**Six-axis robot arm for cleanroom handling**

**Who and why**
- System builders who equip electronics and medical-device plants need an arm to load machines and move product where dust or grease spoils the batch.
- It runs three shifts. Volume: 300 a year.

**Work**
- Payload 6 kg; reach 1373 mm from the waist axis to the wrist centre.
- Load moments about the last three axes: 15.7, 9.8 and 5.9 N m.
- Travel: waist ±150°; shoulder 80° back and 140° forward of upright; elbow 170° in all; roll ±170°, bend ±120°, twist ±320°.
- Speed: waist, shoulder and elbow 130°/s; roll and bend 350°/s; twist 450°/s.
- Repeatability ±0.1 mm.

**Fits**
- Floor plate with M16 threads on a 250 mm square. The fixed base stays on a 450 mm square plinth, mating plugs excluded.
- Tool face ISO 9409-1-40-4-M6.
- Existing control cabinet: 200 V three-phase servo supply, cables ending in two size 10 B plugs.
- 24 V tool signals and two 6 mm air lines available at the elbow.
- One M8 fixing behind the waist, turning with it, for 5 kg of the builder's own kit.

**Cleanliness and safety**
- No grease, wear dust or rubbing cable in the room's air; surfaces can be wiped.
- The arm holds its pose when power fails, and remembers its position for a year unpowered.
- Waist, shoulder and elbow can't run away if control fails.
- Whatever carries cables from waist to arm bears 200 N from a leaning person.

**Handling and service**
- Mass at most 165 kg.
- Regreasing without opening a gear room.

**Maker**
- A machine builder with machining, sheet-metal and assembly shops, and regular suppliers of castings, forgings, extrusions, mouldings, gears, coatings and drive components.

## Design

**What the brief asks of each axis**

1. **The links follow from the reach.** The shoulder stands 150 mm ahead of the waist axis. The upper arm is 600 mm long, the forearm 615 mm, and the forearm's line lies 100 mm above the elbow axis. Stretched out: 150 + 600 + √(615² + 100²) = 1373 mm.

2. **The shoulder is the hardest-worked axis.** The 9.8 N m limit lets the load's centre sit 166 mm beyond the wrist centre. With estimated link masses, the level arm needs 9.81 × (23×0.30 + 16×0.60 + 10×0.95 + 4×1.25 + 6×1.39) = 386 N m. The elbow needs about 106 N m in the same way.

| Axis | Motor | Ratio | Rated / peak | Holding load |
|---|---|---|---|---|
| Waist | 1 kW | 130 | 330 / 980 N m | none |
| Shoulder | 1.5 kW | 121 | 412 / 1029 N m | 386 N m |
| Elbow | 0.75 kW | 105 | 167 / 412 N m | 106 N m |
| Roll | 0.4 kW | 60 | 70 / 100 N m | 15.7 N m |
| Bend | 0.2 kW | 63 | 28 / 36 N m | 9.8 N m, plus about 1 for the wrist |
| Twist | 0.1 kW | 50 | 11 / 33 N m | 5.9 N m |

The waist only accelerates. About 50 kg m² at full stretch reaches 150°/s in 2.62 × 50 / 980 = 0.13 s.

**Getting cables through turning joints unseen**

3. **The waist is hollow.** A motor on the waist axis would force the harness outside, where it would rub through 340° of travel. I put the motor beside the axis, with a 20-tooth pinion on an 80-tooth centre gear and a hollow cycloidal reducer. Eight leads rise through a tube of 38 mm bore and lie loose between two grips, so they mostly twist instead of sliding.

4. **Shoulder and elbow are bridged by sealed conduits.** These joints have their motors on the axis, so the harness goes round them in two 48 mm conduits. They meet in a box on the upper arm. A sheet guard carries the first conduit off the turret.

5. **Forearm and wrist pivot are hollow.** The roll motor sits beside a spindle with a 34 mm bore. The last lead enters the wrist through its right-hand pivot.

**One arm beside the shoulder, not a fork**

6. A forked upper arm would need a second casting and bearing, and would straddle the shoulder motor. On one side, the 36 kg beyond the upper arm hangs about 112 mm beside the reducer's output face: 36 × 9.81 × 0.112 = 40 N m of tilt, which its angular-contact main bearings take.

7. **Iron below the shoulder, aluminium above.** Each extra kilogram at the elbow costs the shoulder 9.81 × 0.6 = 5.9 N m, and only 26 N m is spare. Upper arm, elbow, forearm and wrist are therefore A356. Base and turret don't load that axis and are cast iron.

8. **The forearm tube** is 89 mm outside and 77 mm inside. Even the elbow's full 412 N m gives 412,000 / 30,400 mm³ = 14 MPa.

**A wrist with little play**

9. **The bend and twist motors ride in the forearm and wrist.** Driving them from the elbow takes nested shafts, which fill the cable way. Carried forward, the two motors add about 9 N m at the elbow, 5% of its rating.

10. **Bend drive.** A motor on the bend axis would stand 100 mm out of the fork's cheek. Mine lies along the forearm and drives a 20:1 hypoid gearbox, then three spur gears.

11. **Eccentrics close the last meshes.** On fixed centres each tooth needs 0.015 mm of thinning. Two bend meshes then give 0.06 / 38 × 100 = 0.16 mm of play at the flange. With an eccentric stub under the idler, 0.004 mm suffices and the play is 0.04 mm. The last roll mesh has an eccentric bush. The first roll mesh stays fixed, because the next stage divides its play by 8.2.

12. **One crossed roller bearing carries the forearm.** Two ball bearings 50 mm apart would each see 412 / 0.05 = 8.2 kN. The 70 × 100 × 13 mm bearing holds 27.7 kN × 0.0421 m = 1166 N m.

**Stopping a runaway**

13. Every motor has a spring-applied brake. An iron dog on the turret meets a steel post at ±172°. The post is meant to take the waist's peak torque, and to bend in a crash to spare the dog, but as drawn it is too weak. Buffers meet shoulder and elbow 2° past their limits.

**Making 300 a year**

- **Base, turret, upper arm, elbow, forearm, wrist:** sand cast, with 1.2° draft on the main walls and 3 mm of stock on most milled faces. The reducer and gear rooms are cored, and the volume doesn't call for dies.
- **Gear plate and twist-drive housing:** milled from 6061 plate, because their accurate seats matter more than their shape.
- **Gears:** 16MnCr5, hobbed and case hardened, with the flanks and most bores and journals ground.
- **Guard, brackets and cable box:** mostly 2 mm steel, laser cut and folded.
- **Hoods, battery lid, cable cover, collar:** moulded ABS with 3 mm main walls. The shoulder hood is 206 mm deep; a thermoformed one would thin at its corners and need every opening trimmed.
- **Bought:** servo motors, reducers, hypoid gearbox, bearings, seals, connectors, conduits, locating pins.

**Assembly and service**

1. Press the cable tube into the base. Bolt on the waist reducer, centre gear and turret.
2. Fit waist motor, shoulder reducer and motor, guard and stop blocks, then the upper arm.
3. Build the elbow with both its motors and bolt it on.
4. Build forearm and wrist on the bench. Set the bend gears with the stub.
5. Set the roll mesh on the bench with the bush and a gauge pinion, lock it, and join forearm to elbow.
6. Thread the harness, grease, record the zeros, close the covers.

- Grease goes in and out through plugs and a nipple. Some lie under hoods, but no gear room is opened.
- Screws that touch ABS go in dry, because thread locker cracks it.
- Encoder cells are changed with the controller on, but only after its emergency stop has cut the motors and dropped the brakes, because the cells lie within the arm's reach.

**Check against the brief**

- **Payload:** not yet shown. With the estimated masses, the level shoulder is at 94% of its rating before the harness is counted, so links and harness must be weighed and the sum repeated. If it comes out above 412 N m, the links must be lightened.
- **Reach:** met, 1373 mm.
- **Load moments:** met, as tabled.
- **Travel:** met by the axes' limits, with the conduits' slack still to be proved. Waist ±170°, shoulder 90° back and 160° forward, elbow 193.5°, roll ±190°, bend ±140°, twist ±360°. The controller limits shoulder and elbow together, because within their separate limits the arm could hit its own base.
- **Speed:** met. 150, 160, 170, 400, 400 and 520°/s, all within motor speed.
- **Repeatability:** to be tested.
- **Floor, tool face, cabinet, tool lines:** met. The base reaches 192 mm from the axis, against 225.
- **M8 fixing:** met, by a 9 mm through hole in a steel block behind the turret. 5 kg hung there gives 49 N × 35 mm / 4275 mm³ = 0.4 MPa in the block.
- **Cleanliness:** to be tested. Gear rooms and conduits are sealed; the hoods, cable cover and cable box have no gaskets, and must get them if particles escape. Wiping is to be tried too, round the screw heads and in the base's grip pockets.
- **Holding pose:** all six motors have brakes; the shoulder's must hold 386 / 121 = 3.2 N m, to be tested. **Position memory:** met; about 7 Ah at 0.2 mA lasts some four years.
- **Runaway:** not yet met at the waist; shoulder and elbow to be tested. At peak torque the waist post sees 325 MPa at one end of travel, against a yield of 345 for 20 mm plate; at the other end the dog catches its edge, which sees about 420 MPa and yields slightly. That is torque alone. If control fails, the motor's 5000 rpm can swing the waist at 5000 × 6 / 130 = 231°/s, or 4.03 rad/s, and the stretched arm then brings ½ × 50 × 4.03² = 406 J more, so before release the post must become thicker, with its screws and the dog worked out to match. This may cost a little of the waist's 20° of spare travel each way. The shoulder and elbow buffers at peak torque, and the crash energy on all three stops, are unproven and must be calculated ahead of the test. The wrist axes have no hard stops.
- **200 N on the guard:** its stay sees 22,400 N mm / 930 mm³ = 24 MPa in bending; twist and sag are to be tested.
- **Mass:** specified at 135 kg. With about 95 kg for base and turret, the link estimates add up to 148 kg; both are under 165, to be weighed.
- **Regreasing:** met. **Three-shift life:** to be tested.

An open point, and a trade-off I accept:
- The conduits have only an estimated 17 and 9 mm of slack at full travel. This must be measured on the first arm, and the conduits lengthened if they pull.
- The bend axis's peak is set to 36 N m. Its gears could bear 40, but that would ask 12.6 N m of a gearbox rated at 12; 36 asks 11.4 and leaves a little for friction in the gears.

The base's eyebolt holes lie below the centre of gravity, so a lifted arm needs a steadying strap, and a forgotten strap lets it tip. Before release the turret must get lifting points above the folded arm's centre of gravity; their strength and their places, clear of the hood and of the upper arm's swing, have yet to be worked out. The model still lacks both these lifting points and the thicker waist post with its matching screws and dog.

design.py (build123d, millimetres) builds the pieces and their assembly, and ends with product, the parts list, where each made piece names the folder of its shop programs. Part 1 of 5:

FILE: design.py
"""Six-axis cleanroom robot arm: 6 kg, 1373 mm reach. It faces +y; the upper arm lies on -x."""

import math
from functools import cache
from typing import NamedTuple

from build123d import *


class Holes(NamedTuple):
    """Holes entered from one side at one level. kind: drilled, reamed, tapped, tapped through, milled or bored."""
    side: str
    level: float
    at: list
    d: float
    depth: float
    kind: str = "drilled"


class Pocket(NamedTuple):
    """What a cutter clears inside an outline, from one side, between two levels. kind: pocket, face if it is open all round, or groove if it only follows the outline."""
    side: str
    top: float
    floor: float
    outline: list
    kind: str = "pocket"


class Turning(NamedTuple):
    """A turned shape along z: steps (diameter, from, to), outside and inside; tapers: the ends (diameter, level, way along z) that enter a lip seal."""
    outside: list
    inside: list = []
    tapers: list = []


class Leaf(NamedTuple):
    """A flat of folded sheet: outline, holes (x, y, d), tapped holes, and folds (from, to, angle, leaf) on its anticlockwise edges."""
    outline: list
    holes: list = []
    tapped: list = []
    folds: list = []


class Gear(NamedTuple):
    """backlash: what each tooth is thinner than its half of the pitch."""
    module: float
    teeth: int
    start: float
    end: float
    backlash: float

    @property
    def radius(self):
        return self.module * self.teeth / 2

    @property
    def tip(self):
        return self.module * (self.teeth + 2)


class Motor(NamedTuple):
    """A servo motor with brake and encoder. shaft: steps (diameter, end); sockets: (along, across, thread) on its +x side."""
    name: str
    square: float
    corner: float
    length: float
    flange: float
    pilot: float
    pcd: float
    screw: int
    shaft: list
    end_screw: int
    sockets: list
    grams: int


class Cycloidal(NamedTuple):
    """A cycloidal reducer, z from its mounting face to its output. flange, spigot, nose and carrier: (diameter, end)."""
    name: str
    ratio: int
    flange: tuple
    spigot: tuple
    nose: tuple
    carrier: tuple
    case_pcd: float
    case_screw: int
    output: list
    output_screw: int
    output_dowel: tuple
    crank: float
    input_from: float
    grams: int


def polar(radius, angle, centre=(0, 0)):
    return centre[0] + radius * math.cos(math.radians(angle)), centre[1] + radius * math.sin(math.radians(angle))


def circle_of(pcd, count, first=0, centre=(0, 0)):
    return [polar(pcd / 2, first + 360 * k / count, centre) for k in range(count)]


def grid(across, up):
    return [(a, b) for a in across for b in up]


def rectangle(a0, a1, b0, b1, radius=0):
    return [(a0, b0, radius), (a1, b0, radius), (a1, b1, radius), (a0, b1, radius)]


def both_halves(upper):
    """An anticlockwise outline from its upper half, which runs from right to left."""
    return [*upper, *((a, -b, *rest) for a, b, *rest in reversed(upper))]


def on_shaft(bearing):
    """The m5 seat of an inner ring."""
    return bearing[0] + (0.01 if bearing[0] < 30 else 0.02)


def in_bore(bearing):
    """The N7 seat of an outer ring."""
    return bearing[1] - (0.01 if bearing[1] < 30 else 0.02)


def slip_shaft(bearing):
    """The g6 seat of an inner ring that slides on by hand."""
    return bearing[0] - (0.01 if bearing[0] < 30 else 0.02)


def slip_bore(bearing):
    """The H7 seat of an outer ring that slides in by hand."""
    return bearing[1] + (0.01 if bearing[1] < 30 else 0.02)


# Axes and pose
SHOULDER = (150, 450)
UPPER_ARM, ELBOW_OFFSET, FOREARM, FLANGE = 600, 100, 615, 100
LEAN, RISE, BEND = 56, 6, 52  # upper arm back from upright, forearm above level, wrist above the forearm
PAYLOAD = 6
J2_BACK, J2_FORWARD, J3_FOLDED, J3_OVER = 90, 160, -26, 167.5  # the controller's limits: J2 from upright, J3 from the pose as drawn
OVERRUN = 2  # from each limit to its buffer

# Shop standards
STOCK, DRAFT, LEAD_IN, EDGE_BREAK = 3, 1.2, 0.8, 0.5
SHEET, BEND_RADIUS, HOOD_WALL, HOOD_DRAFT, ELBOW_HOOD_DRAFT = 2, 2, 3, 1, 0.6
INSIDE_ROUND, SHUT_OFF = HOOD_WALL / 2, 3  # in the mouldings: the inside corners, and the lean of each edge at which the mould's halves shut on each other
SLIP, SPIGOT_PLAY, PRESS, SHRINK_FIT, END_FLOAT = 0.04, 0.08, 0.06, 0.03, 0.3
BACKLASH, SET_BACKLASH = 0.015, 0.004  # off each tooth: on fixed centres, and where an eccentric sets the mesh
SEAL_TAPER = (3.5, 4)  # DIN 3760 lead-in: off the diameter, length
PITCH = {3: 0.5, 4: 0.7, 5: 0.8, 6: 1, 8: 1.25, 10: 1.5, 12: 1.75, 16: 2}
CLEAR = {3: 3.4, 4: 4.5, 5: 5.5, 6: 6.6, 8: 9, 10: 11, 16: 18}
CAP_HEAD = {3: (5.5, 2.5), 4: (7, 3), 5: (8.5, 4), 6: (10, 5), 8: (13, 6), 10: (16, 8)}  # ISO 4762: diameter, key
BUTTON_HEAD = {3: (5.7, 1.65, 2), 4: (7.6, 2.2, 2.5), 5: (9.5, 2.75, 3), 6: (10.5, 3.3, 4), 8: (14, 4.4, 5)}  # ISO 7380: diameter, height, key
SEAL_WASHER = {4: (7, 1), 5: (9, 1), 6: (11, 1), 8: (14, 1), 10: (16, 1.5)}  # bonded seals: outside, thickness
HARD_WASHER = {8: (8.4, 15, 1.6), 10: (10.5, 18, 1.6)}  # ISO 7092, 300 HV
DOWEL_LENGTH, DOWEL_DEPTH = 20, 10  # the diamond pin that clocks each face of a reducer, and its hole in the casting
DIAMOND_LAND, DIAMOND_FLANK = 0.2, 30  # a diamond pin's head: the width of its two lands in diameters, and its flanks' angle to their line
PIN_INTERFERENCE = 0.02  # of a diamond pin's shank: p6 in an H7 hole
PAIR_LENGTH = 12  # of the two pins that locate each bolted face beyond the elbow
REDUCER_PIN_PLAY, PAIR_PIN_PLAY = 0.06, 0.03  # a diamond pin's head is so much under its hole, and gives way by over twice that to either side
GASKET, GASKET_GAP = 1.2, 1  # the rubber, and the steel spacers that it is squeezed to
CLINCH_HOLE, CLINCH_NUT = 6.4, (8.7, 2)  # M5 self-clinching nut: diameter, height
KEYS = {12: (4, 1.8), 14: (5, 2.3), 22: (6, 2.8)}  # DIN 6885 keys by shaft: width, depth in the hub

# Motors, reducers and bearings
POWER_PLUG, ENCODER_PLUG, WRIST_PLUG = 16, 12, 10  # no lead fits another's socket
J1_MOTOR = Motor("AC servo motor 200 V 1 kW 5000 rpm, 90 square, with 90 V brake, absolute encoder and shaft seal", 90, 118, 190, 9, 80, 100, 6, [(19, 21), (14, 38)], 5, [(-128, -13, POWER_PLUG), (-172, 13, ENCODER_PLUG)], 5200)
J2_MOTOR = Motor("AC servo motor 200 V 1.5 kW 4500 rpm, 130 square, with 90 V brake, absolute encoder and shaft seal", 130, 165, 156, 12, 110, 145, 8, [(22, 40)], 6, [(-101, -14, POWER_PLUG), (-140, 14, ENCODER_PLUG)], 8900)
J3_MOTOR = Motor("AC servo motor 200 V 0.75 kW 5000 rpm, 90 square, with 90 V brake, absolute encoder and shaft seal", 90, 118, 140, 9, 80, 100, 6, [(14, 30)], 5, [(-92, -13, POWER_PLUG), (-126, 13, ENCODER_PLUG)], 3800)
J4_MOTOR = Motor("AC servo motor 200 V 0.4 kW 5000 rpm, 60 square, with 90 V brake, absolute encoder and shaft seal", 60, 81, 122, 6, 50, 70, 5, [(11, 18)], 0, [(-81, 0, POWER_PLUG), (-110, 0, ENCODER_PLUG)], 1700)
J5_MOTOR = Motor("AC servo motor 200 V 0.2 kW 5000 rpm, 54 square, with 90 V brake and absolute encoder", 54, 71, 100, 6, 40, 61, 4, [(8, 12)], 0, [(-46, 0, WRIST_PLUG)], 1200)
J6_MOTOR = Motor("AC servo motor 200 V 0.1 kW 6000 rpm, 42 square, with 90 V brake, absolute encoder and shaft seal", 42, 54, 98, 5, 30, 46, 3, [(8, 20)], 3, [(-46, 0, WRIST_PLUG)], 650)
MOTOR_PILOT, SOCKET_HEIGHT, PLUG_HEIGHT = 2.5, 6, 19
J2_BOLTS = [polar(54, a + half) for half in (0, 180) for a in (-83, -62, -41, 10, 43)]
J3_BOLTS = [polar(40, a + half) for half in (0, 180) for a in (-26, 0, 26)]
J2_REDUCER = Cycloidal("cycloidal reducer size 40, 121 to 1, 412 N m, with angular main bearings and lip seal", 121, (194, 29), (158, -10), (158, 50), (136, 60), 175, 8, J2_BOLTS, 10, polar(54, 76), 38, -62, 9300)
J3_REDUCER = Cycloidal("cycloidal reducer size 20, 105 to 1, 167 N m, with angular main bearings and lip seal", 105, (148, 21), (120, -8), (120, 40), (102, 48), 133, 6, J3_BOLTS, 8, polar(40, 270), 31, -38, 4700)
CASE_SCREWS, INPUT_GEAR = 12, 22
BEARING_70, BEARING_60, BEARING_40 = (70, 100, 13), (60, 78, 10), (40, 52, 7)  # bore, outside, width; the first has crossed rollers
ROLLER_CIRCLE, ROLLER = 84.2, 4.9
BEARING_6901, BEARING_6902 = (12, 24, 6), (15, 28, 7)
SEAL_80, SEAL_45, SEAL_40 = (80, 100, 7), (45, 62, 8), (40, 47, 4)
CORD, GROOVE, CLIP_GRIP = 2, 2.5, 4  # the O-rings' section and their face grooves' width; the wall that a cable clip snaps through

# Base
FOOT, FOOT_TOP, FOOT_RELIEF, FOOT_PAD = 290, 16, 4, 60
ANCHORS = grid((-125, 125), (-125, 125))
BASE_TOP, DECK_UNDERSIDE, SPOT_FACE = 213, 184, 2
DRUM = [(0, FOOT_RELIEF), (FOOT, FOOT_RELIEF), (FOOT, FOOT_TOP), (143.6, FOOT_TOP, 12), (140, BASE_TOP + STOCK, 3), (0, BASE_TOP + STOCK)]  # with the foot, which is cut square
BASE_ROOM = [(0, -30), (134, -30), (130, DECK_UNDERSIDE, 14), (0, DECK_UNDERSIDE)]
BOX_HALF, BOX_FACE = 105, -152
BOX_SIDE = [(BOX_HALF + 2, BOX_FACE - 20), (BOX_HALF + 2, -99, 90), (123, -70), (100, -30)]  # it blends into the drum
BASE_WINDOW = rectangle(-94, 94, 22, 174, 10)
GRIP_FLOOR, GRIP_WALL = 116, 106
GRIP_POCKETS = [rectangle(6, 90, 127, 160, 6), rectangle(-70, -12, 127, 160, 6)]
BASE_BEVEL = [(104, BASE_TOP + STOCK + 1), (145, 200), (145, BASE_TOP + STOCK + 1)]
EYE_HOLES = circle_of(262, 4, 45)  # for M8 eyebolts to DIN 580, whose rings turn 2 clear of the reducer; the waist is turned to take its motor off the fourth
DECK_CAPS, DECK_CAP, DECK_CAP_STEM = [polar(127, angle) for angle in (-15, 15)], (20, 0.8), (8, 6)
FRONT_SCREW, FRONT_SCREW_FACE = (0, 192), 140.55
ZERO_TICK = rectangle(-1, 1, -136, -116, 1)  # under the zero mark's notch
BLANKING_BOLT = (-26, -127)
STOP_AT, STOP_THICKNESS, STOP_FOOT = (49, -138), 20, 10
STOP = [(-34, 0), (34, 0), (34, STOP_FOOT, 1), (8, STOP_FOOT, 4), (8, 55, 3), (-8, 55, 3), (-8, STOP_FOOT, 4), (-34, STOP_FOOT, 1)]
STOP_SCREWS = [(STOP_AT[0] + x, STOP_AT[1]) for x in (-23, 23)]

# Connector panel
PANEL, PANEL_SPACER = 4, 10
PANEL_FACE = BOX_FACE - GASKET_GAP - PANEL
PANEL_OUTLINE = [(-115, 6, 5), (115, 6, 5), (115, 68, 4), (103, 80, 4), (103, 209, 7), (-103, 209, 7), (-103, 80, 4), (-115, 68, 4)]
PANEL_SCREWS = grid((-90, 90), (195,)) + grid((-92, 92), (13,))
CONNECTORS, CONNECTOR_FLANGE, CONNECTOR_CUT = [(-64, 44), (64, 44)], (93, 43, 4), (60, 35)  # housing size 10 B
CONNECTOR_SCREWS = [(x + a, z + b) for x, z in CONNECTORS for a, b in grid((-41.5, 41.5), (-16, 16))]
AIR_PORTS = [(0, 32), (0, 58)]
EARTH_STUD = (-109, 13)
LID_CENTRE, LID_SIZE, LID_CORNER, LID_RIM, LID_HEIGHT = (40, 138), (120, 112), 17, 4, 24
LID_SCREWS = grid((LID_CENTRE[0] - 55, LID_CENTRE[0] + 55), (LID_CENTRE[1] - 35, LID_CENTRE[1] + 35))
HOLDER, HOLDER_DEPTH, HOLDER_EAR, CELL = 62, 44, 37, (26, 50)  # four C cells
CELLS = grid((-14, 14), (-14, 14))
BOARD, BOARD_SCREWS, BOARD_POST = (56, 56, 1.6), grid((-23, 23), (-23, 23)), 6

# Waist
J1_REDUCER = "hollow cycloidal reducer size 50, 32.54 to 1, 490 N m, with angular main bearings and lip seal"
J1_RATIO = 32.54
J1_CARRIER, J1_CARRIER_SEAT, J1_CARRIER_TOP = 150, 200, 264
J1_CASE, J1_CASE_TOP, J1_SPIGOT, J1_SPIGOT_TOP = 222, 255, 184, 266
J1_CARRIER_SCREWS = circle_of(120, 8, 22.5)
J1_CARRIER_DOWEL, J1_CASE_DOWEL = polar(60, 0), polar(104, 330)
J1_SLEEVE_TOP, J1_SLEEVE_BORE = 284, 47
CENTRE_GEAR, J1_PINION = Gear(1.5, 80, 0, 14, BACKLASH), Gear(1.5, 20, 0, 18, BACKLASH)
CENTRE_SCREWS = circle_of(88, 6)  # their heads pass outside the gear's bearing
CENTRE_GEAR_BLANK = Turning([(CENTRE_GEAR.tip, 0, 14), (66, 14, 15), (on_shaft(BEARING_60), 15, 25)], [(52, 0, 4), (J1_SLEEVE_BORE, 4, 25)])
J1_PINION_BLANK = Turning([(J1_PINION.tip, 0, 18)], [(14, 0, 18)])
TUBE_SEAT = 196
WAIST_LEADS = [(12, 1, 7), (5, -12, 6), (6, 11, 8), (-3, 13, 6), (-1, -3, 10), (-9, 4, 9), (-4, -12, 6), (-12, -6, 6)]  # x, y and diameter of each lead in the tube
CABLE_TUBE = Turning([(SEAL_45[0] + 1 + PRESS, -16, 0), (60, 0, 4), (SEAL_45[0], 4, 128)], [(38, -16, 128)], [(SEAL_45[0], 128, -1)])
# The leads lie loose between a grip on the panel and one high in the turret: 470 mm take the waist's 170 degrees
GRIP_BRACKET, GRIP_REACH, GRIP_SCREWS = (47, 36), 34, [(-12, -10), (-12, -28)]
PANEL_GRIP, TURRET_GRIP = (-40, 100), (1, 492)  # x and z of each bracket's fold
GRIP_STUDS = [(PANEL_GRIP[0] - x, PANEL_GRIP[1] + z) for x, z in GRIP_SCREWS]

# Turret
TURRET_FLANGE, TURRET_FLANGE_TOP, TURRET_DRUM, DECK = 232, 280, 188, 322
TURRET_SCREW_FACE, SEAL_LAND_TOP = 278.5, 270  # the spot faces; the bore for the waist's O-ring is whole up to here
J1_MOTOR_TURN = -35
J1_MOTOR_AT = polar(CENTRE_GEAR.radius + J1_PINION.radius, J1_MOTOR_TURN)
TURRET_SCREWS = [polar(104, a) for a in (22.5, 45, 67.5, 135, 157.5, 180, 202.5, 225)]
LEDGE_SCREWS = [polar(104, a) for a in (258.75, 281.25)]
RING, RING_LEFT, RING_RIGHT, RING_BOSS, J2_MOTOR_FACE = 200, -52, 3, 192, 16
TURRET_WALL = [(30, 270), (112, 270), (116, 281), (152, 287, 30), (222, 384), (SHOULDER[0], SHOULDER[1]), (58, 416), (30, 400, 10)]
RING_PAD, RING_PAD_TOP, RING_PAD_HOLES = rectangle(-46, -24, 136, 188, 5), 557, [(-35, 148), (-35, 176)]
PLATE_FACE, PLATE_LUG, PLATE_SCREWS = -23, rectangle(28, 80, 432, 545, 8), [(39, 447), (39, 497), (62, 533)]
TURRET_SPARE_HOLE = (50, 413)
LEDGE, LEDGE_TOP = [(-45, -121), (-45, -148, 6), (45, -148, 6), (45, -121), (45, -80), (-45, -80)], 319
LEDGE_FOOT, LEDGE_UNDERSIDE = -122, 300
BLOCK = [(-57, -124, 3), (-57, -190, 3), (-49, -198, 3), (49, -198, 3), (57, -190, 3), (57, -124, 3)]
BLOCK_HEIGHT, BLOCK_SCREWS, BLOCK_HOLES = 15, [(-33, -135), (33, -135)], [(36, -183)]
DOG_TURN, DOG = 110.5, both_halves([(150, 9, 3), (100, 19, 3)])  # a wedge that is stronger than the stop's post, which bends in a crash
MARK, MARK_THICKNESS, MARK_SCREWS = [(-11, 230, 3), (-2, 230), (0, 234), (2, 230), (11, 230, 3), (11, 292, 3), (-11, 292, 3)], 5, [(0, 266), (0, 283)]
J2_STOP_PADS = [rectangle(8, 62, 384, 437, 4), rectangle(104, 160, 296, 332, 4)]
J2_STOP, J2_STOP_THICKNESS, J2_STOP_SCREWS = rectangle(0, 48, -11, 11, 1), 20, [(21, 0), (39, 0)]  # x runs away from the arm's lug
J2_BUFFER, J2_BUFFER_STUD = (20, 11), (6, 9)

# Shoulder hood, its plate and the cable guard
HOOD_EDGE, HOOD_FACE, HOOD_CREASE, HOOD_STEP, HOOD_RUN_OUT = -26, 180, 150, 130, -50  # the last: the angle about J2 at which the bevel runs out
HOOD_FRONT, HOOD_BOTTOM, HOOD_PEAK = 103, 345, (-68, 571)
HOOD_PAD, HOOD_PAD_FACE = rectangle(RING_RIGHT, J2_MOTOR_FACE + STOCK, SHOULDER[1] - 6, SHOULDER[1] + 6), 249.1
HOOD_REAR_CENTRE, HOOD_REAR = (6, 445), 145
HOOD_BALL_CENTRE, HOOD_BALL = (-20, 50, 447), 246
HOOD_SLOT, HOOD_SLOT_END, HOOD_SLOT_TOP = (-108, 23), 126, 351  # for the J1 motor: its sides, its end and its top there
HOOD_SCREW_X, HOOD_TAB_ANGLES, HOOD_TOP_SCREW, HOOD_TAB = -12, (138, 207), 68, 16
HOOD_GATE, GATE_MARK = (42, 427), (8, 18, 0.8)  # the ring that is sunk round each hood's gate: inside, outside, depth
GUARD_REAR, GUARD_FRONT, GUARD_LIP = -115, -10, 22
GUARD_ROOT, GUARD_KNEE, GUARD_SHOULDER, GUARD_TOE = (-27, 378), (-69, 361), (-219, 372), (-260, 292)
GUARD_SOLE, GUARD_ARMPIT = 121, (-112, 322)
NECK_FOLD, NECK_SLOPE, NECK_FALL = 384, 39, 26
GUARD_SCREWS = [(-104, 394), (-30, 394)]
STAY, STAY_SCREWS, STAY_LUG, STAY_LUG_TOP = 4, [(-79, 333), (-60, 333)], (-88, -52, -28), 343  # the stay under the guard's roof
STAY_FACE = GUARD_FRONT - STAY
GLAND, GLAND_THREAD, GLAND_BORE, GLAND_HEIGHT, GLAND_NUT, CONDUIT = 62, 50, 40, 12, 60, 48

# Upper arm: x, radius at the shoulder, half depth, radius at the elbow
ARM_INSIDE, ARM_PARTING, ARM_OUTSIDE, ARM_HEAD = -85, -91, -153, -92
ARM_SECTIONS = [(ARM_INSIDE, 97, 53, 72), (ARM_PARTING, 100, 57, 75), (-120, 99, 56, 74), (-141, 88, 54, 67), (-150, 79, 52, 60), (ARM_OUTSIDE, 72, 48, 54)]
ARM_WAIST, ARM_BLEND = (225, 480), 220
HUB_FLAT, HUB_FLAT_ANGLES = 97, (-32, -60, -120, -148)
ARM_POCKETS, ARM_POCKET_HALF, ARM_FLOOR = [(104, 236), (246, 368), (378, 494)], 33, -95
ARM_PLATE = [(-46, 98, 3), (-34, 86, 3), (34, 86, 3), (46, 98, 3), (46, 552, 3), (36, 562, 3), (-36, 562, 3), (-46, 552, 3)]
ARM_PLATE_SCREWS, ARM_PLATE_BOLTS = grid((-40, 40), (112, 215, 415)), grid((-40, 40), (442,))
ARM_PANEL, ARM_PANEL_FACE = [(-50, 172, 4), (-38, 158, 4), (38, 158, 4), (50, 172, 4), (50, 484, 4), (40, 496, 4), (-40, 496, 4), (-50, 484, 4)], -83
ARM_LUG, ARM_LUG_FACE, LUG_DRAFT = [(2, 110, 5), (24, 110, 5), (30, 150, 5), (-4, 150, 5)], -56, 5
BUFFERS, BUFFER, BUFFER_STUD = [(-21, 513), (21, 513)], (20, 14), (10, 18)
J3_NIPPLE, J2_PLUG = (-22, UPPER_ARM + 40), (0, 0)
BOX, BOX_TOP, BOX_END_SCREW = (-50, 50, 250, 382), -226, (-200, -37)
BOX_SCREWS, CLAMP_SCREWS = grid((-39, 39), (272, 360)), grid((-34, 34), (316,))

# Elbow: origin on J3; the gear case's sizes count from the J4 line
J3_SEAT, J3_RING, J3_RING_RIGHT, J3_BOSS, J3_MOTOR_FACE = -68, 148, -38, 142, -26
GEAR_CASE = [(x, ELBOW_OFFSET + z, 9) for x, z in ((-36, -83), (102, -83), (133, -42), (133, 38), (38, 88), (-38, 88), (-82, 40), (-82, -34))]
CASE_REAR, CASE_FRONT, GEAR_PLATE, GEAR_ROOM_FLOOR, WALL_REAR, WALL_FRONT, J4_MOTOR_FACE = 86, 144, 6, 87, 70, 100, 56
GEAR_PLATE_SCREWS = [(x, ELBOW_OFFSET + z) for x, z in ((31, 80), (-33, 80), (-75, 34), (-75, -30), (-32, -76), (32, -76), (98, -75), (126, -38), (125, 33), (80, 57))]
GEAR_PLATE_DOWELS, J4_PLUG = [(65, ELBOW_OFFSET - 76), (104, ELBOW_OFFSET + 42)], polar(63.5, 46, (0, ELBOW_OFFSET))
PLATE_DOWEL_DEPTH = 9  # dowel and diamond pin each stand on their hole's floor, and the plate shuts them in
BOSS_SCREWS = circle_of(126, 5, 90, (0, ELBOW_OFFSET))  # they draw the retainer onto the forearm's bearing
ELBOW_WALL, ELBOW_RIB = rectangle(-64, 116, 42, 178, 8), rectangle(64.5, 88, 41.5, 142, 4)
ELBOW_RIB_FACE, ELBOW_RIB_HOLES = 125, [(73, 54), (73, 95), (73, 134)]
FOLD_LUG, FOLD_LUG_FACE, FOLD_LUG_BACK = rectangle(80, 101, 12.5, 70, 2), -81, -44  # its underside meets a buffer when the elbow folds
ELBOW_SIDE = [(-72, 10), (60, 25), (88, 45), (88, 173), (14, 173, 6), (14, 96, 14), (-72, 90, 6)]
ELBOW_SCOOP, ELBOW_SCOOP_FLOOR, WALL_HOLE = rectangle(35, 84, 132, 195, 9), -54, (105, 164)
ELBOW_ROOF = rectangle(J3_SEAT - STOCK, 36, 170, 178, 2)
TOP_PAD, TOP_PAD_FACE = rectangle(-33, 33, 90, CASE_FRONT + STOCK, 4), 197
STRAP, STRAP_THICKNESS, STRAP_SCREWS, STRAP_CLIP = rectangle(-46, 32, 129, 145, 3), 4, [(-20, 136), (23, 136)], (-38, 137)
HOOD_LUG, ELBOW_HOOD_TOP_SCREW = rectangle(98, 114, 48, 80, 5), (106, 58)
ELBOW_HOOD_TOP, ELBOW_HOOD_REAR, ELBOW_HOOD_FACE, ELBOW_HOOD_EDGE = 182, -78, 123, -39
ELBOW_HOOD_LOW_SCREW, ELBOW_HOOD_PAD = (-31.5, 12), rectangle(J3_RING_RIGHT - 2, J3_MOTOR_FACE, 6, 18)
ELBOW_HOOD_SCREWS, ELBOW_HOOD_NOTCH, ELBOW_HOOD_TAB = [(44, 159), (-44, 112)], (33, 131.5), (-66, 92)
ELBOW_HOOD_WINDOW, ELBOW_HOOD_SILL = 64.8, (35, 38)  # open toward the gear case: its edge at the closed end, and its sill from end to end
ELBOW_HOOD_GATE = (-12, 72)
BRACKET_FRONT, BRACKET_CORNER = 32, 11
BRACKET_SCREWS, J3_STOP, UPPER_GLAND = [(22, 168), (22, 106)], (-52, 73), (-24, 136)
BRACKET_CLAMP_SCREWS, BRACKET_TOP_SCREW = [(-60, 164), (-62, 100)], (-16, 19)
TOOL_SOCKET, AIR_OUTLETS = (8, -22), [(-30, -6), (-30, -44)]
JUNCTION, JUNCTION_EAR, JUNCTION_STUDS = (-14, 26, 104, 150, 26), 3, [(-22, 112), (34, 112)]

# J4 gears, along their own z, which is the elbow's y
J4_WHEEL, J4_PINION = Gear(1, 139, 106, 120, SET_BACKLASH), Gear(1, 17, 105, 120.5, SET_BACKLASH)
J4_FIRST_WHEEL, J4_MOTOR_PINION = Gear(0.7, 125, 90, 98, BACKLASH), Gear(0.7, 17, 90, 99, BACKLASH)
J4_AXIS, J4_SHAFT_ANGLE = (0, ELBOW_OFFSET), -15
J4_SHAFT_AT = polar(J4_WHEEL.radius + J4_PINION.radius, J4_SHAFT_ANGLE, J4_AXIS)
J4_MOTOR_AT = polar(J4_FIRST_WHEEL.radius + J4_MOTOR_PINION.radius, 92, J4_SHAFT_AT)
MAIN_BEARING_AT, BEARING_NIP, BEARING_SHOULDER = 127, 0.2, 91  # both its seats are short by the nip, so that retainer and wheel clamp even the narrowest rings
PLATE_BOSS, PLATE_BOSS_RADIUS, BUSH_BOSS_RADIUS = MAIN_BEARING_AT + BEARING_NIP, 69, 22
BUSH_FROM = MAIN_BEARING_AT + 0.4  # the eccentric bush and its bearing lie sunk in the plate, clear of the retainer's rim
MAIN_BEARING_END, RETAINER = MAIN_BEARING_AT + BEARING_70[2], Turning([(136, 121, MAIN_BEARING_AT)], [(BEARING_SHOULDER, 121, MAIN_BEARING_AT)])
SPINDLE_FLANGE, SPINDLE_REAR, SPINDLE_FLANGE_REAR, SPINDLE_FACE, WHEEL_PILOT, TUBE_BORE = 114, 75, 156, 162, 46, 77
SPINDLE = Turning([(SEAL_45[0], SPINDLE_REAR, J4_WHEEL.start), (WHEEL_PILOT - 0.02, J4_WHEEL.start, PLATE_BOSS), (slip_shaft(BEARING_70), PLATE_BOSS, MAIN_BEARING_END), (SEAL_80[0], MAIN_BEARING_END, SPINDLE_FLANGE_REAR), (SPINDLE_FLANGE, SPINDLE_FLANGE_REAR, SPINDLE_FACE)],
                  [(34, SPINDLE_REAR, SPINDLE_FACE)], [(SEAL_45[0], SPINDLE_REAR, 1), (SEAL_80[0], MAIN_BEARING_END, 1)])
J4_WHEEL_BLANK = Turning([(J4_WHEEL.tip, J4_WHEEL.start, J4_WHEEL.end), (78, J4_WHEEL.end, MAIN_BEARING_AT)], [(WHEEL_PILOT, J4_WHEEL.start, MAIN_BEARING_AT)])
J4_WHEEL_SCREWS, J4_WHEEL_DOWELS, J4_WHEEL_DOWEL_DEPTH = circle_of(58, 8, 22.5), circle_of(58, 2), 7
J4_SHAFT = Turning([(on_shaft(BEARING_6901), GEAR_ROOM_FLOOR - BEARING_6901[2], GEAR_ROOM_FLOOR), (14 + SHRINK_FIT, GEAR_ROOM_FLOOR, J4_PINION.start), (J4_PINION.tip, J4_PINION.start, J4_PINION.end), (14.4, J4_PINION.end, BUSH_FROM),
                    (slip_shaft(BEARING_6901), BUSH_FROM, BUSH_FROM + BEARING_6901[2])])
J4_FIRST_WHEEL_BLANK = Turning([(J4_FIRST_WHEEL.tip, 90, 98), (24, 98, J4_PINION.start)], [(14, 90, J4_PINION.start)])
J4_MOTOR_PINION_BLANK = Turning([(22, 60, 80), (9.8, 80, 90), (J4_MOTOR_PINION.tip, 90, 99)], [(11, 60, 75)])
BUSH, BUSH_LENGTH, BUSH_THROW = 32, 8, 0.2
BUSH_AT = polar(BUSH_THROW, J4_SHAFT_ANGLE - 90, J4_SHAFT_AT)

# Forearm: origin on the J4 line above J3
TUBE, FOREARM_FLANGE_FACE, FOREARM_HALF = 89, 171, 47
FOREARM_SCREWS, FOREARM_DOWELS, FOREARM_DOWEL_DEPTH = circle_of(100, 8, 22.5), circle_of(100, 2, 90), 4.8
FOREARM_PIN_SHANK = 6  # thicker than the head, so that the spindle's flange shuts the diamond pin in
COLLAR, COLLAR_FROM, COLLAR_TO, COLLAR_SCREW = 121, 157, 175, (166.5, 0)
COLLAR_LIP, COLLAR_SPLIT = 2.5, 0.5  # the lip's thickness; half the gap between the halves at their rim
LEFT_FACE, RIGHT_FACE, FORK, CROTCH = -76, 56, 46.5, 105
SEAL_BOSS, SEAL_BOSS_FACE = 58, 45  # inside the right cheek
FOREARM_PLAN = [(-10, 280), (10, 280), (RIGHT_FACE + STOCK, 350, 10), (RIGHT_FACE + STOCK, 660), (LEFT_FACE - STOCK, 660), (LEFT_FACE - STOCK, 398, 6)]
FOREARM_RUN_OUT = [(260, 41), (410, FOREARM_HALF + 1), (410, 60), (260, 60)]
GEAR_COVER = both_halves([(671, 31, 10), (606, 51, 30), (466, 51, 14), (418, 22, 8)])
GEAR_COVER_SCREWS = [(y, way * z) for y, z in ((470, 45), (528, 46), (600, 46), (662, 27)) for way in (1, -1)] + [(664, 0), (425, 0)]
GEAR_COVER_THICKNESS, GEAR_COVER_SPACER, J5_PLUG = 3, 6, (445, 0)
FORK_BOSS, SPARE_HOLES = (516, 0), [(406, 28), (406, -28)]
J5_ROOM, J5_ROOM_FLOOR = both_halves([(656, 41.5, 41), (478, 41.5, 30), (434, 12, 10)]), -62
MOTOR_ROOM = both_halves([(47, 29, 4), (33, 29), (23, 39, 4), (-24, 39, 4), (-38, 25, 4)])
MOTOR_ROOM_FROM, MOTOR_ROOM_TO, MOTOR_WINDOW = 358, 506, rectangle(358, 506, -32, 32, 9)  # motor and gearbox pass through the window as one
CABLE_COVER, CABLE_COVER_FACE, CABLE_COVER_REAR = 45, 76, 355
CABLE_COVER_SCREWS, COVER_CLIP = grid((366, 500), (-38, 38)), (478, -30)
WRIST_LEAD, LEAD_CLIP, LEAD_CLIP_REACH, LEAD_BUSH = 5, (405, 37), 10, (47, 52)  # the J6 lead has a slack loop between a clip and a bush in the trunnion

# J5 drive, its gears along their own z, which is the forearm's -x
J5_GEARBOX, J5_RATIO, HYPOID_OFFSET = "hypoid right-angle gearbox, 20 to 1, 10 mm offset, 12 N m, hollow output 12", 20, 10
GEARBOX_HALF, GEARBOX_REAR, GEARBOX_NOSE, GEARBOX_BELLY, GEARBOX_OUTPUT_END = 27.5, 26, 17, -30, -20
J5_PINION, J5_IDLER, J5_WHEEL = Gear(1, 24, 63, 74, SET_BACKLASH), Gear(1, 79, 63.5, 73.5, SET_BACKLASH), Gear(1, 76, 63, 74, SET_BACKLASH)
J5_IDLER_Y = FOREARM - J5_WHEEL.radius - J5_IDLER.radius
J5_PINION_Y = J5_IDLER_Y - math.sqrt((J5_IDLER.radius + J5_PINION.radius) ** 2 - HYPOID_OFFSET ** 2)  # the offset takes the pinion out of the row
GEARBOX_SCREWS = [(J5_PINION_Y + y, z) for y, z in ((-19, -15), (-19, 2), (-7, 18), (9, 14))]
J5_BEARING_AT, J5_COLLAR = 55, 62
J5_PINION_SHAFT = Turning([(12 - 0.02, -19, 26), (14.5, 26, J5_BEARING_AT), (on_shaft(BEARING_6902), J5_BEARING_AT, J5_COLLAR), (18, J5_COLLAR, 63), (J5_PINION.tip, 63, 74)])
J5_IDLER_BLANK = Turning([(J5_IDLER.tip, 63.5, 73.5)], [(24, 63.5, 65), (in_bore(BEARING_6902), 65, 73.5)])
STUB, STUB_SPIGOT, STUB_THROW = Turning([(19, J5_COLLAR, 65), (slip_shaft(BEARING_6902), 65, 71.8)]), (12, 57), 0.6
PIVOT_PILOT, PIVOT_SEAT, PIVOT_FACE, PIVOT_SHIM, PIVOT_SCREWS = 36, 37, 41, 0.5, circle_of(29, 4, 45)  # the shim is chosen to preload both bearings
PIVOT_END, PIVOT_TAPER = (PIVOT_PILOT - SLIP, PIVOT_SEAT, PIVOT_FACE), [(on_shaft(BEARING_40), PIVOT_FACE, 1)]
J5_WHEEL_BLANK = Turning([PIVOT_END, (on_shaft(BEARING_40), PIVOT_FACE, J5_COLLAR), (43.5, J5_COLLAR, 63), (J5_WHEEL.tip, 63, 74)], [], PIVOT_TAPER)
J5_WHEEL_SCREWS, J5_WHEEL_DOWELS = circle_of(28, 6), circle_of(28, 2, 90)
TRUNNION = Turning([PIVOT_END, (on_shaft(BEARING_40), PIVOT_FACE, RIGHT_FACE + PIVOT_SHIM), (43.5, RIGHT_FACE + PIVOT_SHIM, 59)], [(22, PIVOT_SEAT, 59)], PIVOT_TAPER)

# Wrist: origin on J5, y toward the flange
WRIST, WRIST_FRONT, WRIST_REAR = rectangle(-43, 43, -47, 47, 6), 46, -70
WRIST_ROOM, WRIST_ROOM_FLOOR = rectangle(-30, 30, -39, 39, 12), -62
J6_PLATE, J6_PLATE_FACE, J6_BARREL, J6_BARREL_FACE = rectangle(-44, 44, -48, 48, 7), 59, 86, 81
J6_PLATE_SCREWS, J6_DOWELS, J6_DOWEL_DEPTH = grid((-35.5, 35.5), (-39.5, 39.5)), [(-37, 24), (37, -24)], 7
J6_REDUCER, J6_RATIO = "strain wave reducer unit 17, 50 to 1, 16 N m, with crossed roller bearing and lip seal", 50
J6_CASE, J6_BORE_FLOOR, J6_CASE_FLANGE, J6_OUTPUT_FACE = 70, 54, 87, 92
J6_CASE_SCREWS, FLANGE_SCREWS, FLANGE_SCREW_FACE, J6_PLUG = circle_of(79, 16, 11.25), circle_of(15, 4), 89.5, (0, 69)
FLANGE_SPIGOT, FLANGE_SEAT, RECESS_DEPTH = 30, 86, 6.5
# ISO 9409-1-40-4-M6: 50 h8 spigot, 25 H7 recess over 6 deep, four M6 and one 6 H7 dowel on a 40 circle
TOOL_FLANGE = Turning([(FLANGE_SPIGOT - SLIP, FLANGE_SEAT, J6_OUTPUT_FACE), (58, J6_OUTPUT_FACE, 94), (49.98, 94, FLANGE)], [(25, FLANGE - RECESS_DEPTH, FLANGE)])
TOOL_HOLES, TOOL_DOWEL = circle_of(40, 4, 45), (0, 20)
TOOL_DOWEL_SHANK, TOOL_DOWEL_HEAD = 16, 8  # its round shank stands out for the tool; its diamond head lies in the J6 reducer's output

# The links' frames in the pose as drawn
WORLD = Location()
ARM = Pos(0, *SHOULDER) * Rot(LEAN, 0, 0)
ELBOW = ARM * Pos(0, 0, UPPER_ARM) * Rot(RISE - LEAN, 0, 0)
FORE = ELBOW * Pos(0, 0, ELBOW_OFFSET)
HAND = FORE * Pos(0, FOREARM, 0) * Rot(BEND, 0, 0)


# ---------------------------------------------------------------- sketches and features

WAYS = {"+X": (1, 0, 0), "-X": (-1, 0, 0), "+Y": (0, 1, 0), "-Y": (0, -1, 0), "+Z": (0, 0, 1), "-Z": (0, 0, -1)}
ON_BASE = (Align.CENTER, Align.CENTER, Align.MIN)


def point(side, level, at=(0, 0)):
    """The point at that level along the side's axis; at gives the other two coordinates in the order x, y, z."""
    axis = "XYZ".index(side[-1])
    return Vector(*at[:axis], level, *at[axis:])


def outward(side):
    return 1 if side[0] == "+" else -1


def seat(side, level, at=(0, 0), turn=0):
    """A place whose z points out of that side."""
    return Plane(point(side, level, at), (0, 1, 0) if side[1] == "X" else (1, 0, 0), WAYS[side]).location * Rot(0, 0, turn)


def across(axis, level):
    return {"X": Plane.YZ.offset(level), "Y": Plane.XZ.offset(-level), "Z": Plane.XY.offset(level)}[axis]


def rounded(corners):
    """A face from corners (a, b) or (a, b, radius)."""
    turns = sum(p[0] * q[1] - q[0] * p[1] for p, q in zip(corners, [*corners[1:], corners[0]]))
    corners = list(corners if turns > 0 else reversed(corners))
    edges, ends = [], []
    for before, here, after in zip([corners[-1], *corners], corners, [*corners[1:], corners[0]]):
        corner, radius = Vector(here[:2]), here[2] if len(here) > 2 else 0
        back, on = (Vector(before[:2]) - corner).normalized(), (Vector(after[:2]) - corner).normalized()
        half = math.radians(back.get_angle(on)) / 2
        reach = radius / math.tan(half)
        ends.append((corner + back * reach, corner + on * reach))
        if radius:
            edges.append(Edge.make_three_point_arc(ends[-1][0], corner + (back + on).normalized() * (radius / math.sin(half) - radius), ends[-1][1]))
    edges += [Edge.make_line(a[1], b[0]) for a, b in zip(ends, [*ends[1:], ends[0]]) if (a[1] - b[0]).length > 1e-6]
    face = Face(Wire(edges))
    return face if face.normal_at().Z > 0 else -face


def disc(d, at=(0, 0)):
    return Face(Wire.make_circle(d / 2, Plane((*at, 0))))


def prism(shape, axis, start, end, taper=0, mode=Mode.ADD):
    """Extrudes a face or a list of corners along an axis, from one level to another."""
    face = across(axis, start) * (rounded(shape) if isinstance(shape, list) else shape)
    way = Vector(WAYS["+" + axis]) * math.copysign(1, end - start)
    faces = [f if f.normal_at().dot(way) > 0 else -f for f in face.faces()]
    return extrude(faces, amount=abs(end - start), taper=taper, mode=mode)


def spun(corners, mode=Mode.ADD):
    """Revolves corners (r, z) about z."""
    return revolve(Plane.XZ * rounded(corners), Axis.Z, mode=mode)


def tapped(side, level, at, d, engaged):
    """Blind threads for screws that go in so far."""
    return Holes(side, level, at, d, engaged + 2 * PITCH[d], "tapped")


def band(face, width):
    return Face(face.outer_wire().offset_2d(width / 2), [face.outer_wire().offset_2d(-width / 2)])


def seal_groove(side, level, outline):
    """A face groove that squeezes its cord by a fifth."""
    return Pocket(side, level, level - outward(side) * 0.8 * CORD, outline, "groove")


def motor_groove(side, level, at, motor):
    return seal_groove(side, level, disc(motor.pilot + 3 * CORD, at))


def grease_ports(ports):
    """Ways (side, level, place, length) into a grease room, each tapped for a sunken M6 plug."""
    return [holes for side, level, at, length in ports for holes in (Holes(side, level, [at], 5, length), Holes(side, level, [at], 6, 13, "tapped"))]


def hole_shape(holes):
    """One hole, its mouth on z = 0: a tap's hole goes on at the core size, a bored seat has a lead-in."""
    r, depth = holes.d / 2, holes.depth
    corners = [(0, 0), (r, 0), (r, -depth), (0, -depth)]
    if holes.kind == "tapped":
        core, below = r - PITCH[holes.d] / 2, depth + 2 * PITCH[holes.d]
        corners[3:] = [(core, -depth), (core, -below), (0, -below)]
    if holes.kind == "bored":
        corners[1:2] = [(r + LEAD_IN, 0), (r, -LEAD_IN)]
    with BuildPart() as hole:
        spun(corners)
    return hole.part


def machine(cuts):
    """Takes faces, pockets and holes out of the part that is being built."""
    for cut in cuts:
        if isinstance(cut, Pocket):
            prism(band(cut.outline, GROOVE) if cut.kind == "groove" else cut.outline, cut.side[1], cut.top, cut.floor, mode=Mode.SUBTRACT)
        else:
            hole = hole_shape(cut)
            add([seat(cut.side, cut.level, at) * hole for at in cut.at], mode=Mode.SUBTRACT)


def machined(blank, cuts):
    with BuildPart() as piece:
        add(blank)
        machine(cuts)
    return piece.part


def threads(cuts):
    """The tapped holes among cuts, as product lists them."""
    return [{"male": False, "d": c.d, "pitch": PITCH[c.d], "from": point(c.side, c.level, at), "to": point(c.side, c.level - outward(c.side) * c.depth, at)}
            for c in cuts if isinstance(c, Holes) and c.kind.startswith("tapped") for at in c.at]


def contour(steps, way):
    """The corners (r, z) of a row of steps, outside (way 1) or inside (way -1); corners that face an end are broken."""
    corners, sizes = [], [way * d for d, _, _ in steps]
    for k, (d, start, end) in enumerate(steps):
        for z, on, others in ((start, 1, sizes[:k]), (end, -1, sizes[k + 1:])):
            step = min([EDGE_BREAK, (end - start) * 0.4, *((way * d - other) * 0.4 for other in others)])
            corners += [(d / 2 - way * step, z), (d / 2, z + on * step)][::on] if step > 0.1 else [(d / 2, z)]
    return corners


def turned(shape):
    with BuildPart() as piece:
        spun([(0, shape.outside[0][1]), *contour(shape.outside, 1), (0, shape.outside[-1][2])])
        if shape.inside:
            bore = contour(shape.inside, -1)
            bore = bore if shape.inside[0][1] <= shape.outside[0][1] else [(shape.inside[0][0] / 2, shape.inside[0][1]), *bore[2:]]
            bore = bore if shape.inside[-1][2] >= shape.outside[-1][2] else [*bore[:-2], (shape.inside[-1][0] / 2, shape.inside[-1][2])]
            spun([(0, bore[0][1]), *bore, (0, bore[-1][1])], Mode.SUBTRACT)
        for d, level, way in shape.tapers:
            less, length = SEAL_TAPER
            spun([((d - less) / 2, level), (d / 2 + 1, level), (d / 2 + 1, level + way * length), (d / 2, level + way * length)], Mode.SUBTRACT)
    return piece.part


def tooth_gaps(gear):
    """The ring of gaps round an involute gear of 20 degrees, whose first tooth points along x."""
    base, root, tip = gear.radius * math.cos(math.radians(20)), gear.radius - 1.25 * gear.module, gear.tip / 2 + 0.05

    def flank(r, tooth, way):
        roll = [math.tan(a) - a for a in (math.radians(20), math.acos(min(base / r, 1)))]
        half = (math.pi * gear.module / 2 - gear.backlash) / (2 * gear.radius) + roll[0] - roll[1]
        return polar(r, 360 * tooth / gear.teeth + way * math.degrees(half))

    low, edges = max(base, root), []
    for k in range(gear.teeth):
        edges += [Edge.make_three_point_arc(*(flank(r, k, way) for r in (low, (low + tip) / 2, tip))) for way in (-1, 1)]
        edges += [Edge.make_line(flank(root, k, way), flank(low, k, way)) for way in (-1, 1) if low > root]
        edges += [Edge.make_line(flank(tip, k, -1), flank(tip, k, 1)), Edge.make_line(flank(root, k, 1), flank(root, k + 1, -1))]
    return Face(Wire.make_circle(tip + 1), [Wire(edges)])


def meshed(side, driver, driver_at, driver_turn, follower, follower_at):
    """How far the follower is turned so that its teeth lie in the driver's gaps."""
    line = Plane(seat(side, 0, driver_at)).to_local_coords(point(side, 0, follower_at))
    toward = math.degrees(math.atan2(line.Y, line.X))
    return toward + 180 + (180 - (driver_turn - toward) * driver.teeth) / follower.teeth


def keyway(shaft):
    """The outline of a hub's keyway, on +x."""
    width, depth = KEYS[shaft]
    return rectangle(0, shaft / 2 + depth, -width / 2, width / 2)


def key_seat(shaft, start, end):
    """The slot in a shaft, on +x, for a key with round ends."""
    width, depth = KEYS[shaft]
    return Pocket("+X", shaft / 2, shaft / 2 + depth - 0.2 - min(width, 7), rectangle(-width / 2, width / 2, start, end, width / 2))


def gear_piece(blank, gear, keyed_on=0, cuts=()):
    with BuildPart() as piece:
        add(turned(blank))
        prism(tooth_gaps(gear), "Z", gear.start, gear.end, mode=Mode.SUBTRACT)
        if keyed_on:
            prism(keyway(keyed_on), "Z", blank.outside[0][1], blank.outside[-1][2], mode=Mode.SUBTRACT)
        machine(cuts)
    return piece.part


def fold_planes(plane, start, end, angle, thickness):
    """The plane across a fold (x outward, y up) and the plane of the leaf beyond it (x along the fold, y away from it)."""
    a, b = plane.from_local_coords(start), plane.from_local_coords(end)
    along = (b - a).normalized()
    out = along.cross(plane.z_dir)
    axis = Axis(a + plane.z_dir * (thickness + BEND_RADIUS if angle > 0 else -BEND_RADIUS), -along)
    normal = plane.z_dir.rotate(Axis((0, 0, 0), -along), angle)
    return Plane(a, out, -along), axis, Plane(Vector(Vertex(b).rotate(axis, angle)), -along, normal)


def folded(leaf, plane, thickness=SHEET):
    """Sheet with its underside on the plane; a positive angle folds up. A leaf's own x runs back from the fold's end."""
    with BuildPart() as piece:
        with BuildSketch(plane):
            add(rounded(leaf.outline))
            for x, y, d in [*leaf.holes, *leaf.tapped]:
                with Locations((x, y)):
                    Circle(d / 2, mode=Mode.SUBTRACT)
        extrude(amount=thickness)
        for start, end, angle, beyond in leaf.folds:
            _, axis, next_plane = fold_planes(plane, start, end, angle, thickness)
            edge = Face(Wire.make_polygon([plane.from_local_coords((*p, z)) for p, z in ((start, 0), (end, 0), (end, thickness), (start, thickness))]))
            revolve(edge, axis if angle > 0 else axis.reverse(), abs(angle))
            add(folded(beyond, next_plane, thickness))
    return piece.part


def leaves(leaf, plane, thickness=SHEET):
    """Each flat of a folded piece with its plane."""
    yield leaf, plane
    for start, end, angle, beyond in leaf.folds:
        yield from leaves(beyond, fold_planes(plane, start, end, angle, thickness)[2], thickness)


def sheet_threads(leaf, plane, thickness=SHEET):
    return [{"male": False, "d": d, "pitch": PITCH[d], "from": on.from_local_coords((x, y, 0)), "to": on.from_local_coords((x, y, thickness))}
            for flat, on in leaves(leaf, plane, thickness) for x, y, d in flat.tapped]

def clinch_seats(leaf, plane, thickness=SHEET):
    """Where the clinch nuts sit, on the inside of the sheet."""
    return [on.location * Pos(x, y, thickness) for flat, on in leaves(leaf, plane) for x, y, d in flat.holes if d == CLINCH_HOLE]


def creases(part):
    """The edges at which two faces meet at more than 10 degrees."""
    def angle(edge):
        normals = [face.normal_at(edge @ 0.5) for face in part.faces() if edge in face.edges()]
        return normals[0].get_angle(normals[-1])

    return part.edges().filter_by(lambda edge: angle(edge) > 10)


def fall_back(height):
    """How far an edge falls back over that height, where the mould's halves shut along it."""
    return height * math.tan(math.radians(SHUT_OFF))


def sized(points, d):
    return [(*p, d) for p in points]


def motor_screws(motor, at, turn=0):
    return circle_of(motor.pcd, 4, 45 + turn, at)


# ---------------------------------------------------------------- base

@cache
def base_outside():
    with BuildPart() as base:
        prism(rectangle(-FOOT / 2, FOOT / 2, -FOOT / 2, FOOT / 2, 12), "Z", FOOT_RELIEF, BASE_TOP + 2 * STOCK, DRAFT)
        spun(DRUM, Mode.INTERSECT)
        prism([*BOX_SIDE, *((-x, *rest) for x, *rest in reversed(BOX_SIDE))], "Z", FOOT_RELIEF, BASE_TOP + STOCK, DRAFT)
        split(bisect_by=Plane.XZ.offset(STOCK - BOX_FACE), keep=Keep.BOTTOM)
        for x, y in grid((-1, 1), (-1, 1)):
            near, far = FOOT / 2 - FOOT_PAD, FOOT / 2 - 0.5
            prism([(x * near, y * far), (x * near, y * (near + 22)), (x * (near + 22), y * near), (x * far, y * near), (x * far, y * far, 12)], "Z", FOOT_RELIEF, -STOCK, 3)
        prism(BASE_BEVEL, "X", -76, 76, mode=Mode.SUBTRACT)
    return base.part


@cache
def base_room():
    with BuildPart() as room:
        spun(BASE_ROOM)
        for way in (1, -1):
            prism([(way * GRIP_WALL, 200), (way * GRIP_WALL, 117, 6), (way * 135, 100), (way * 135, 200)], "Y", -80, 100, mode=Mode.SUBTRACT)
        prism(BASE_WINDOW, "Y", -40, BOX_FACE - 30)
        prism(disc(40), "Z", DECK_UNDERSIDE - 10, BASE_TOP + 30)
    return room.part


@cache
def base_casting():
    with BuildPart() as base:
        add(base_outside())
        add(base_room(), mode=Mode.SUBTRACT)
        for way in (1, -1):
            for pocket in GRIP_POCKETS:
                prism(pocket, "X", way * GRIP_FLOOR, way * FOOT / 2, mode=Mode.SUBTRACT)
    return base.part


BASE_DRILLING = [Holes("+Z", FOOT_TOP, ANCHORS, CLEAR[16], FOOT_TOP + STOCK), Holes("+Z", BASE_TOP + STOCK, J1_CARRIER_SCREWS, CLEAR[10], BASE_TOP + STOCK - DECK_UNDERSIDE)]
BASE_CUTS = [
    Pocket("-Z", -STOCK, 0, rectangle(-170, 170, -170, 170), "face"),
    Holes("-Z", DECK_UNDERSIDE, J1_CARRIER_SCREWS, 18, SPOT_FACE, "milled"),
    Pocket("+Z", BASE_TOP + STOCK, BASE_TOP, rectangle(-150, 150, -170, 150), "face"),
    Holes("+Z", BASE_TOP, [(0, 0)], J1_CARRIER, BASE_TOP - J1_CARRIER_SEAT, "bored"),
    Holes("+Z", J1_CARRIER_SEAT, [(0, 0)], 61, J1_CARRIER_SEAT - TUBE_SEAT, "milled"),
    Holes("+Z", TUBE_SEAT, [(0, 0)], SEAL_45[0] + 1, TUBE_SEAT - DECK_UNDERSIDE, "bored"),
    Holes("+Z", J1_CARRIER_SEAT, [J1_CARRIER_DOWEL], 10, DOWEL_DEPTH, "reamed"),
    Pocket("+Z", BASE_TOP, BASE_TOP - 0.5, ZERO_TICK),
    tapped("+Z", BASE_TOP, EYE_HOLES + STOP_SCREWS, 8, 15),
    tapped("+Z", BASE_TOP, [BLANKING_BOLT], 10, 16),
    Holes("+Z", BASE_TOP, DECK_CAPS, DECK_CAP_STEM[0], DECK_CAP_STEM[1] + 1, "reamed"),
    Pocket("-Y", BOX_FACE - STOCK, BOX_FACE, rectangle(-120, 120, -10, 225), "face"),
    tapped("-Y", BOX_FACE, PANEL_SCREWS, 6, 11),
]


FRONT_THREAD = tapped("+Y", FRONT_SCREW_FACE, [FRONT_SCREW], 5, 6)


def make_base():
    return machined(base_casting(), [*BASE_DRILLING, *BASE_CUTS, FRONT_THREAD])


STOP_BRACKET_CUTS = [Holes("+Y", STOP_FOOT, [(x - STOP_AT[0], STOP_THICKNESS / 2) for x, _ in STOP_SCREWS], CLEAR[8], STOP_FOOT)]


def make_stop_bracket():
    # one thickness of plate for foot and post
    with BuildPart() as bracket:
        prism(STOP, "Z", 0, STOP_THICKNESS)
        machine(STOP_BRACKET_CUTS)
    return bracket.part


HOLDER_SCREWS = [(LID_CENTRE[0] + way * HOLDER_EAR, LID_CENTRE[1]) for way in (1, -1)]
PANEL_LEAF = Leaf(PANEL_OUTLINE, sized(PANEL_SCREWS, CLEAR[6]) + sized(AIR_PORTS, 12.5) + sized(GRIP_STUDS, 4), sized(CONNECTOR_SCREWS + LID_SCREWS + HOLDER_SCREWS + [EARTH_STUD], 4))
PANEL_WINDOWS = [rectangle(x - w / 2, x + w / 2, z - h / 2, z + h / 2, 2) for (x, z), (w, h) in [*((at, CONNECTOR_CUT) for at in CONNECTORS), (LID_CENTRE, (HOLDER + 1, HOLDER + 1))]]


def make_connector_panel():
    with BuildPart() as panel:
        add(folded(PANEL_LEAF, Plane.XY, PANEL))
        for window in PANEL_WINDOWS:
            prism(window, "Z", 0, PANEL, mode=Mode.SUBTRACT)
    return panel.part


PANEL_GASKET_LEAF = Leaf(rectangle(-102, 102, 6, 209, 7), sized(PANEL_SCREWS, PANEL_SPACER + 0.2))


def make_panel_gasket():
    with BuildPart() as gasket:
        add(folded(PANEL_GASKET_LEAF, Plane.XY, GASKET))
        prism(BASE_WINDOW, "Z", 0, GASKET, mode=Mode.SUBTRACT)
    return gasket.part


def octagon(width, height, corner, radius=2):
    return both_halves([(width / 2, height / 2 - corner, radius), (width / 2 - corner, height / 2, radius), (corner - width / 2, height / 2, radius), (-width / 2, height / 2 - corner, radius)])


def battery_lid_room():
    with BuildPart() as room:
        prism(octagon(LID_SIZE[0] - 26, LID_SIZE[1] - 7, LID_CORNER - 6, 4), "Z", 0, LID_HEIGHT - HOOD_WALL, 5)
        fillet(room.edges().group_by(Axis.Z)[-1], INSIDE_ROUND)
    return room.part


def make_battery_lid():
    width, height = LID_SIZE
    with BuildPart() as lid:
        prism(rectangle(-width, width, -height, height), "Z", 0, LID_RIM)
        prism(octagon(width - 21, height - 2, LID_CORNER - 5, 5), "Z", LID_RIM, LID_HEIGHT, 5)
        fillet(lid.faces().filter_by(Plane.XY).sort_by(Axis.Z)[1].inner_wires()[0].edges(), INSIDE_ROUND)
        fillet(lid.edges().group_by(Axis.Z)[-1], 2)
        prism(octagon(width, height, LID_CORNER), "Z", 0, LID_HEIGHT, 2, Mode.INTERSECT)
        add(battery_lid_room(), mode=Mode.SUBTRACT)
        machine([Holes("+Z", LID_RIM, [(x - LID_CENTRE[0], z - LID_CENTRE[1]) for x, z in LID_SCREWS], CLEAR[4], LID_RIM)])
    return lid.part


def make_battery_board():
    with BuildPart() as board:
        add(folded(Leaf(rectangle(-BOARD[0] / 2, BOARD[0] / 2, -BOARD[1] / 2, BOARD[1] / 2), sized(BOARD_SCREWS, 3.2)), Plane.XY, BOARD[2]))
    return board.part


def grip_bracket_leaf():
    """An angle that carries a harness grip; its fold lies on y = 0."""
    (width, foot), hole = GRIP_BRACKET, GRIP_REACH - SHEET - BEND_RADIUS
    shelf = Leaf([(0, 0), (width, 0), (width, hole + width / 2, 23), (0, hole + width / 2, 23)], [(width / 2, hole, CABLE_TUBE.inside[0][0])])
    return Leaf([(-width / 2, -foot, 4), (width / 2, -foot, 4), (width / 2, 0), (-width / 2, 0)], sized(GRIP_SCREWS, CLEAR[4]), folds=[((width / 2, 0), (-width / 2, 0), 90, shelf)])


GRIP_BRACKET_LEAF = grip_bracket_leaf()


def make_grip_bracket():
    return folded(GRIP_BRACKET_LEAF, Plane.XY)


def make_cable_tube():
    return turned(CABLE_TUBE)


CENTRE_GEAR_CUTS = [Holes("+Z", CENTRE_GEAR.end, CENTRE_SCREWS, 9.5, 5.5, "milled"), Holes("+Z", CENTRE_GEAR.end - 5.5, CENTRE_SCREWS, CLEAR[5], CENTRE_GEAR.end - 5.5)]


def make_centre_gear():
    return gear_piece(CENTRE_GEAR_BLANK, CENTRE_GEAR, cuts=CENTRE_GEAR_CUTS)


def make_j1_pinion():
    return gear_piece(J1_PINION_BLANK, J1_PINION, keyed_on=14)


# ---------------------------------------------------------------- turret

def turned_by(corners, angle):
    return [(*polar(math.hypot(a, b), math.degrees(math.atan2(b, a)) + angle), *rest) for a, b, *rest in corners]


@cache
def turret_outside():
    # ring, wall and pads meet without blends
    bottom, reach = J1_CASE_TOP - STOCK, math.hypot(*J1_MOTOR_AT)
    with BuildPart() as ring:
        prism(disc(RING, SHOULDER), "X", RING_LEFT - STOCK, RING_RIGHT)
        prism(TURRET_WALL, "X", RING_LEFT + 2, RING_RIGHT - 2)
        prism(disc(RING_BOSS, SHOULDER), "X", RING_RIGHT, J2_MOTOR_FACE + STOCK)
        prism(PLATE_LUG, "X", PLATE_FACE, RING_RIGHT - 1)
        prism(RING_PAD, "Z", SHOULDER[1], RING_PAD_TOP)
        for pad in J2_STOP_PADS:
            prism(pad, "X", RING_LEFT - STOCK, PLATE_FACE + 1)
        prism(HOOD_PAD, "Y", SHOULDER[0], HOOD_PAD_FACE)
    with BuildPart() as turret:
        spun([(0, bottom), (TURRET_FLANGE / 2, bottom), (TURRET_FLANGE / 2 - 0.6, TURRET_FLANGE_TOP, 4), (TURRET_DRUM / 2, TURRET_FLANGE_TOP, 3), (TURRET_DRUM / 2 - 1, DECK - 1, 8), (0, DECK - 1)])
        prism(turned_by(rectangle(reach - 48, reach + 49, -49, 49, 14), J1_MOTOR_TURN), "Z", bottom, DECK + STOCK, DRAFT)
        prism(turned_by(DOG, DOG_TURN), "Z", bottom, TURRET_FLANGE_TOP + 10, DRAFT)
        prism(rectangle(-44, 44, LEDGE_FOOT, -80, 6), "Z", bottom, LEDGE_UNDERSIDE + 1)
        prism(LEDGE, "Z", LEDGE_UNDERSIDE, LEDGE_TOP + STOCK)
        prism(rectangle(*STAY_LUG, STAY_FACE + STOCK, 2), "Z", DECK - 10, STAY_LUG_TOP, DRAFT)
        add(ring.part)
    return turret.part


@cache
def turret_rooms():
    """The grease rooms of the waist and of the shoulder."""
    with BuildPart() as waist:
        spun([(0, 225), (88, 225), (88, 272, 4), (63, 272, 4), (63, 296, 4), (21, 296, 4), (21, 345), (0, 345)])
        prism(disc(38, J1_MOTOR_AT), "Z", SEAL_LAND_TOP, 345)
    with BuildPart() as shoulder:
        prism(disc(146, SHOULDER), "X", RING_LEFT - 25, -4)
        fillet(shoulder.edges().sort_by(Axis.X)[-1], 8)
        prism(disc(100, SHOULDER), "X", -10, J2_MOTOR_FACE + 25)
    return waist.part, shoulder.part


@cache
def turret_casting():
    with BuildPart() as turret:
        add(turret_outside())
        add(list(turret_rooms()), mode=Mode.SUBTRACT)
    return turret.part
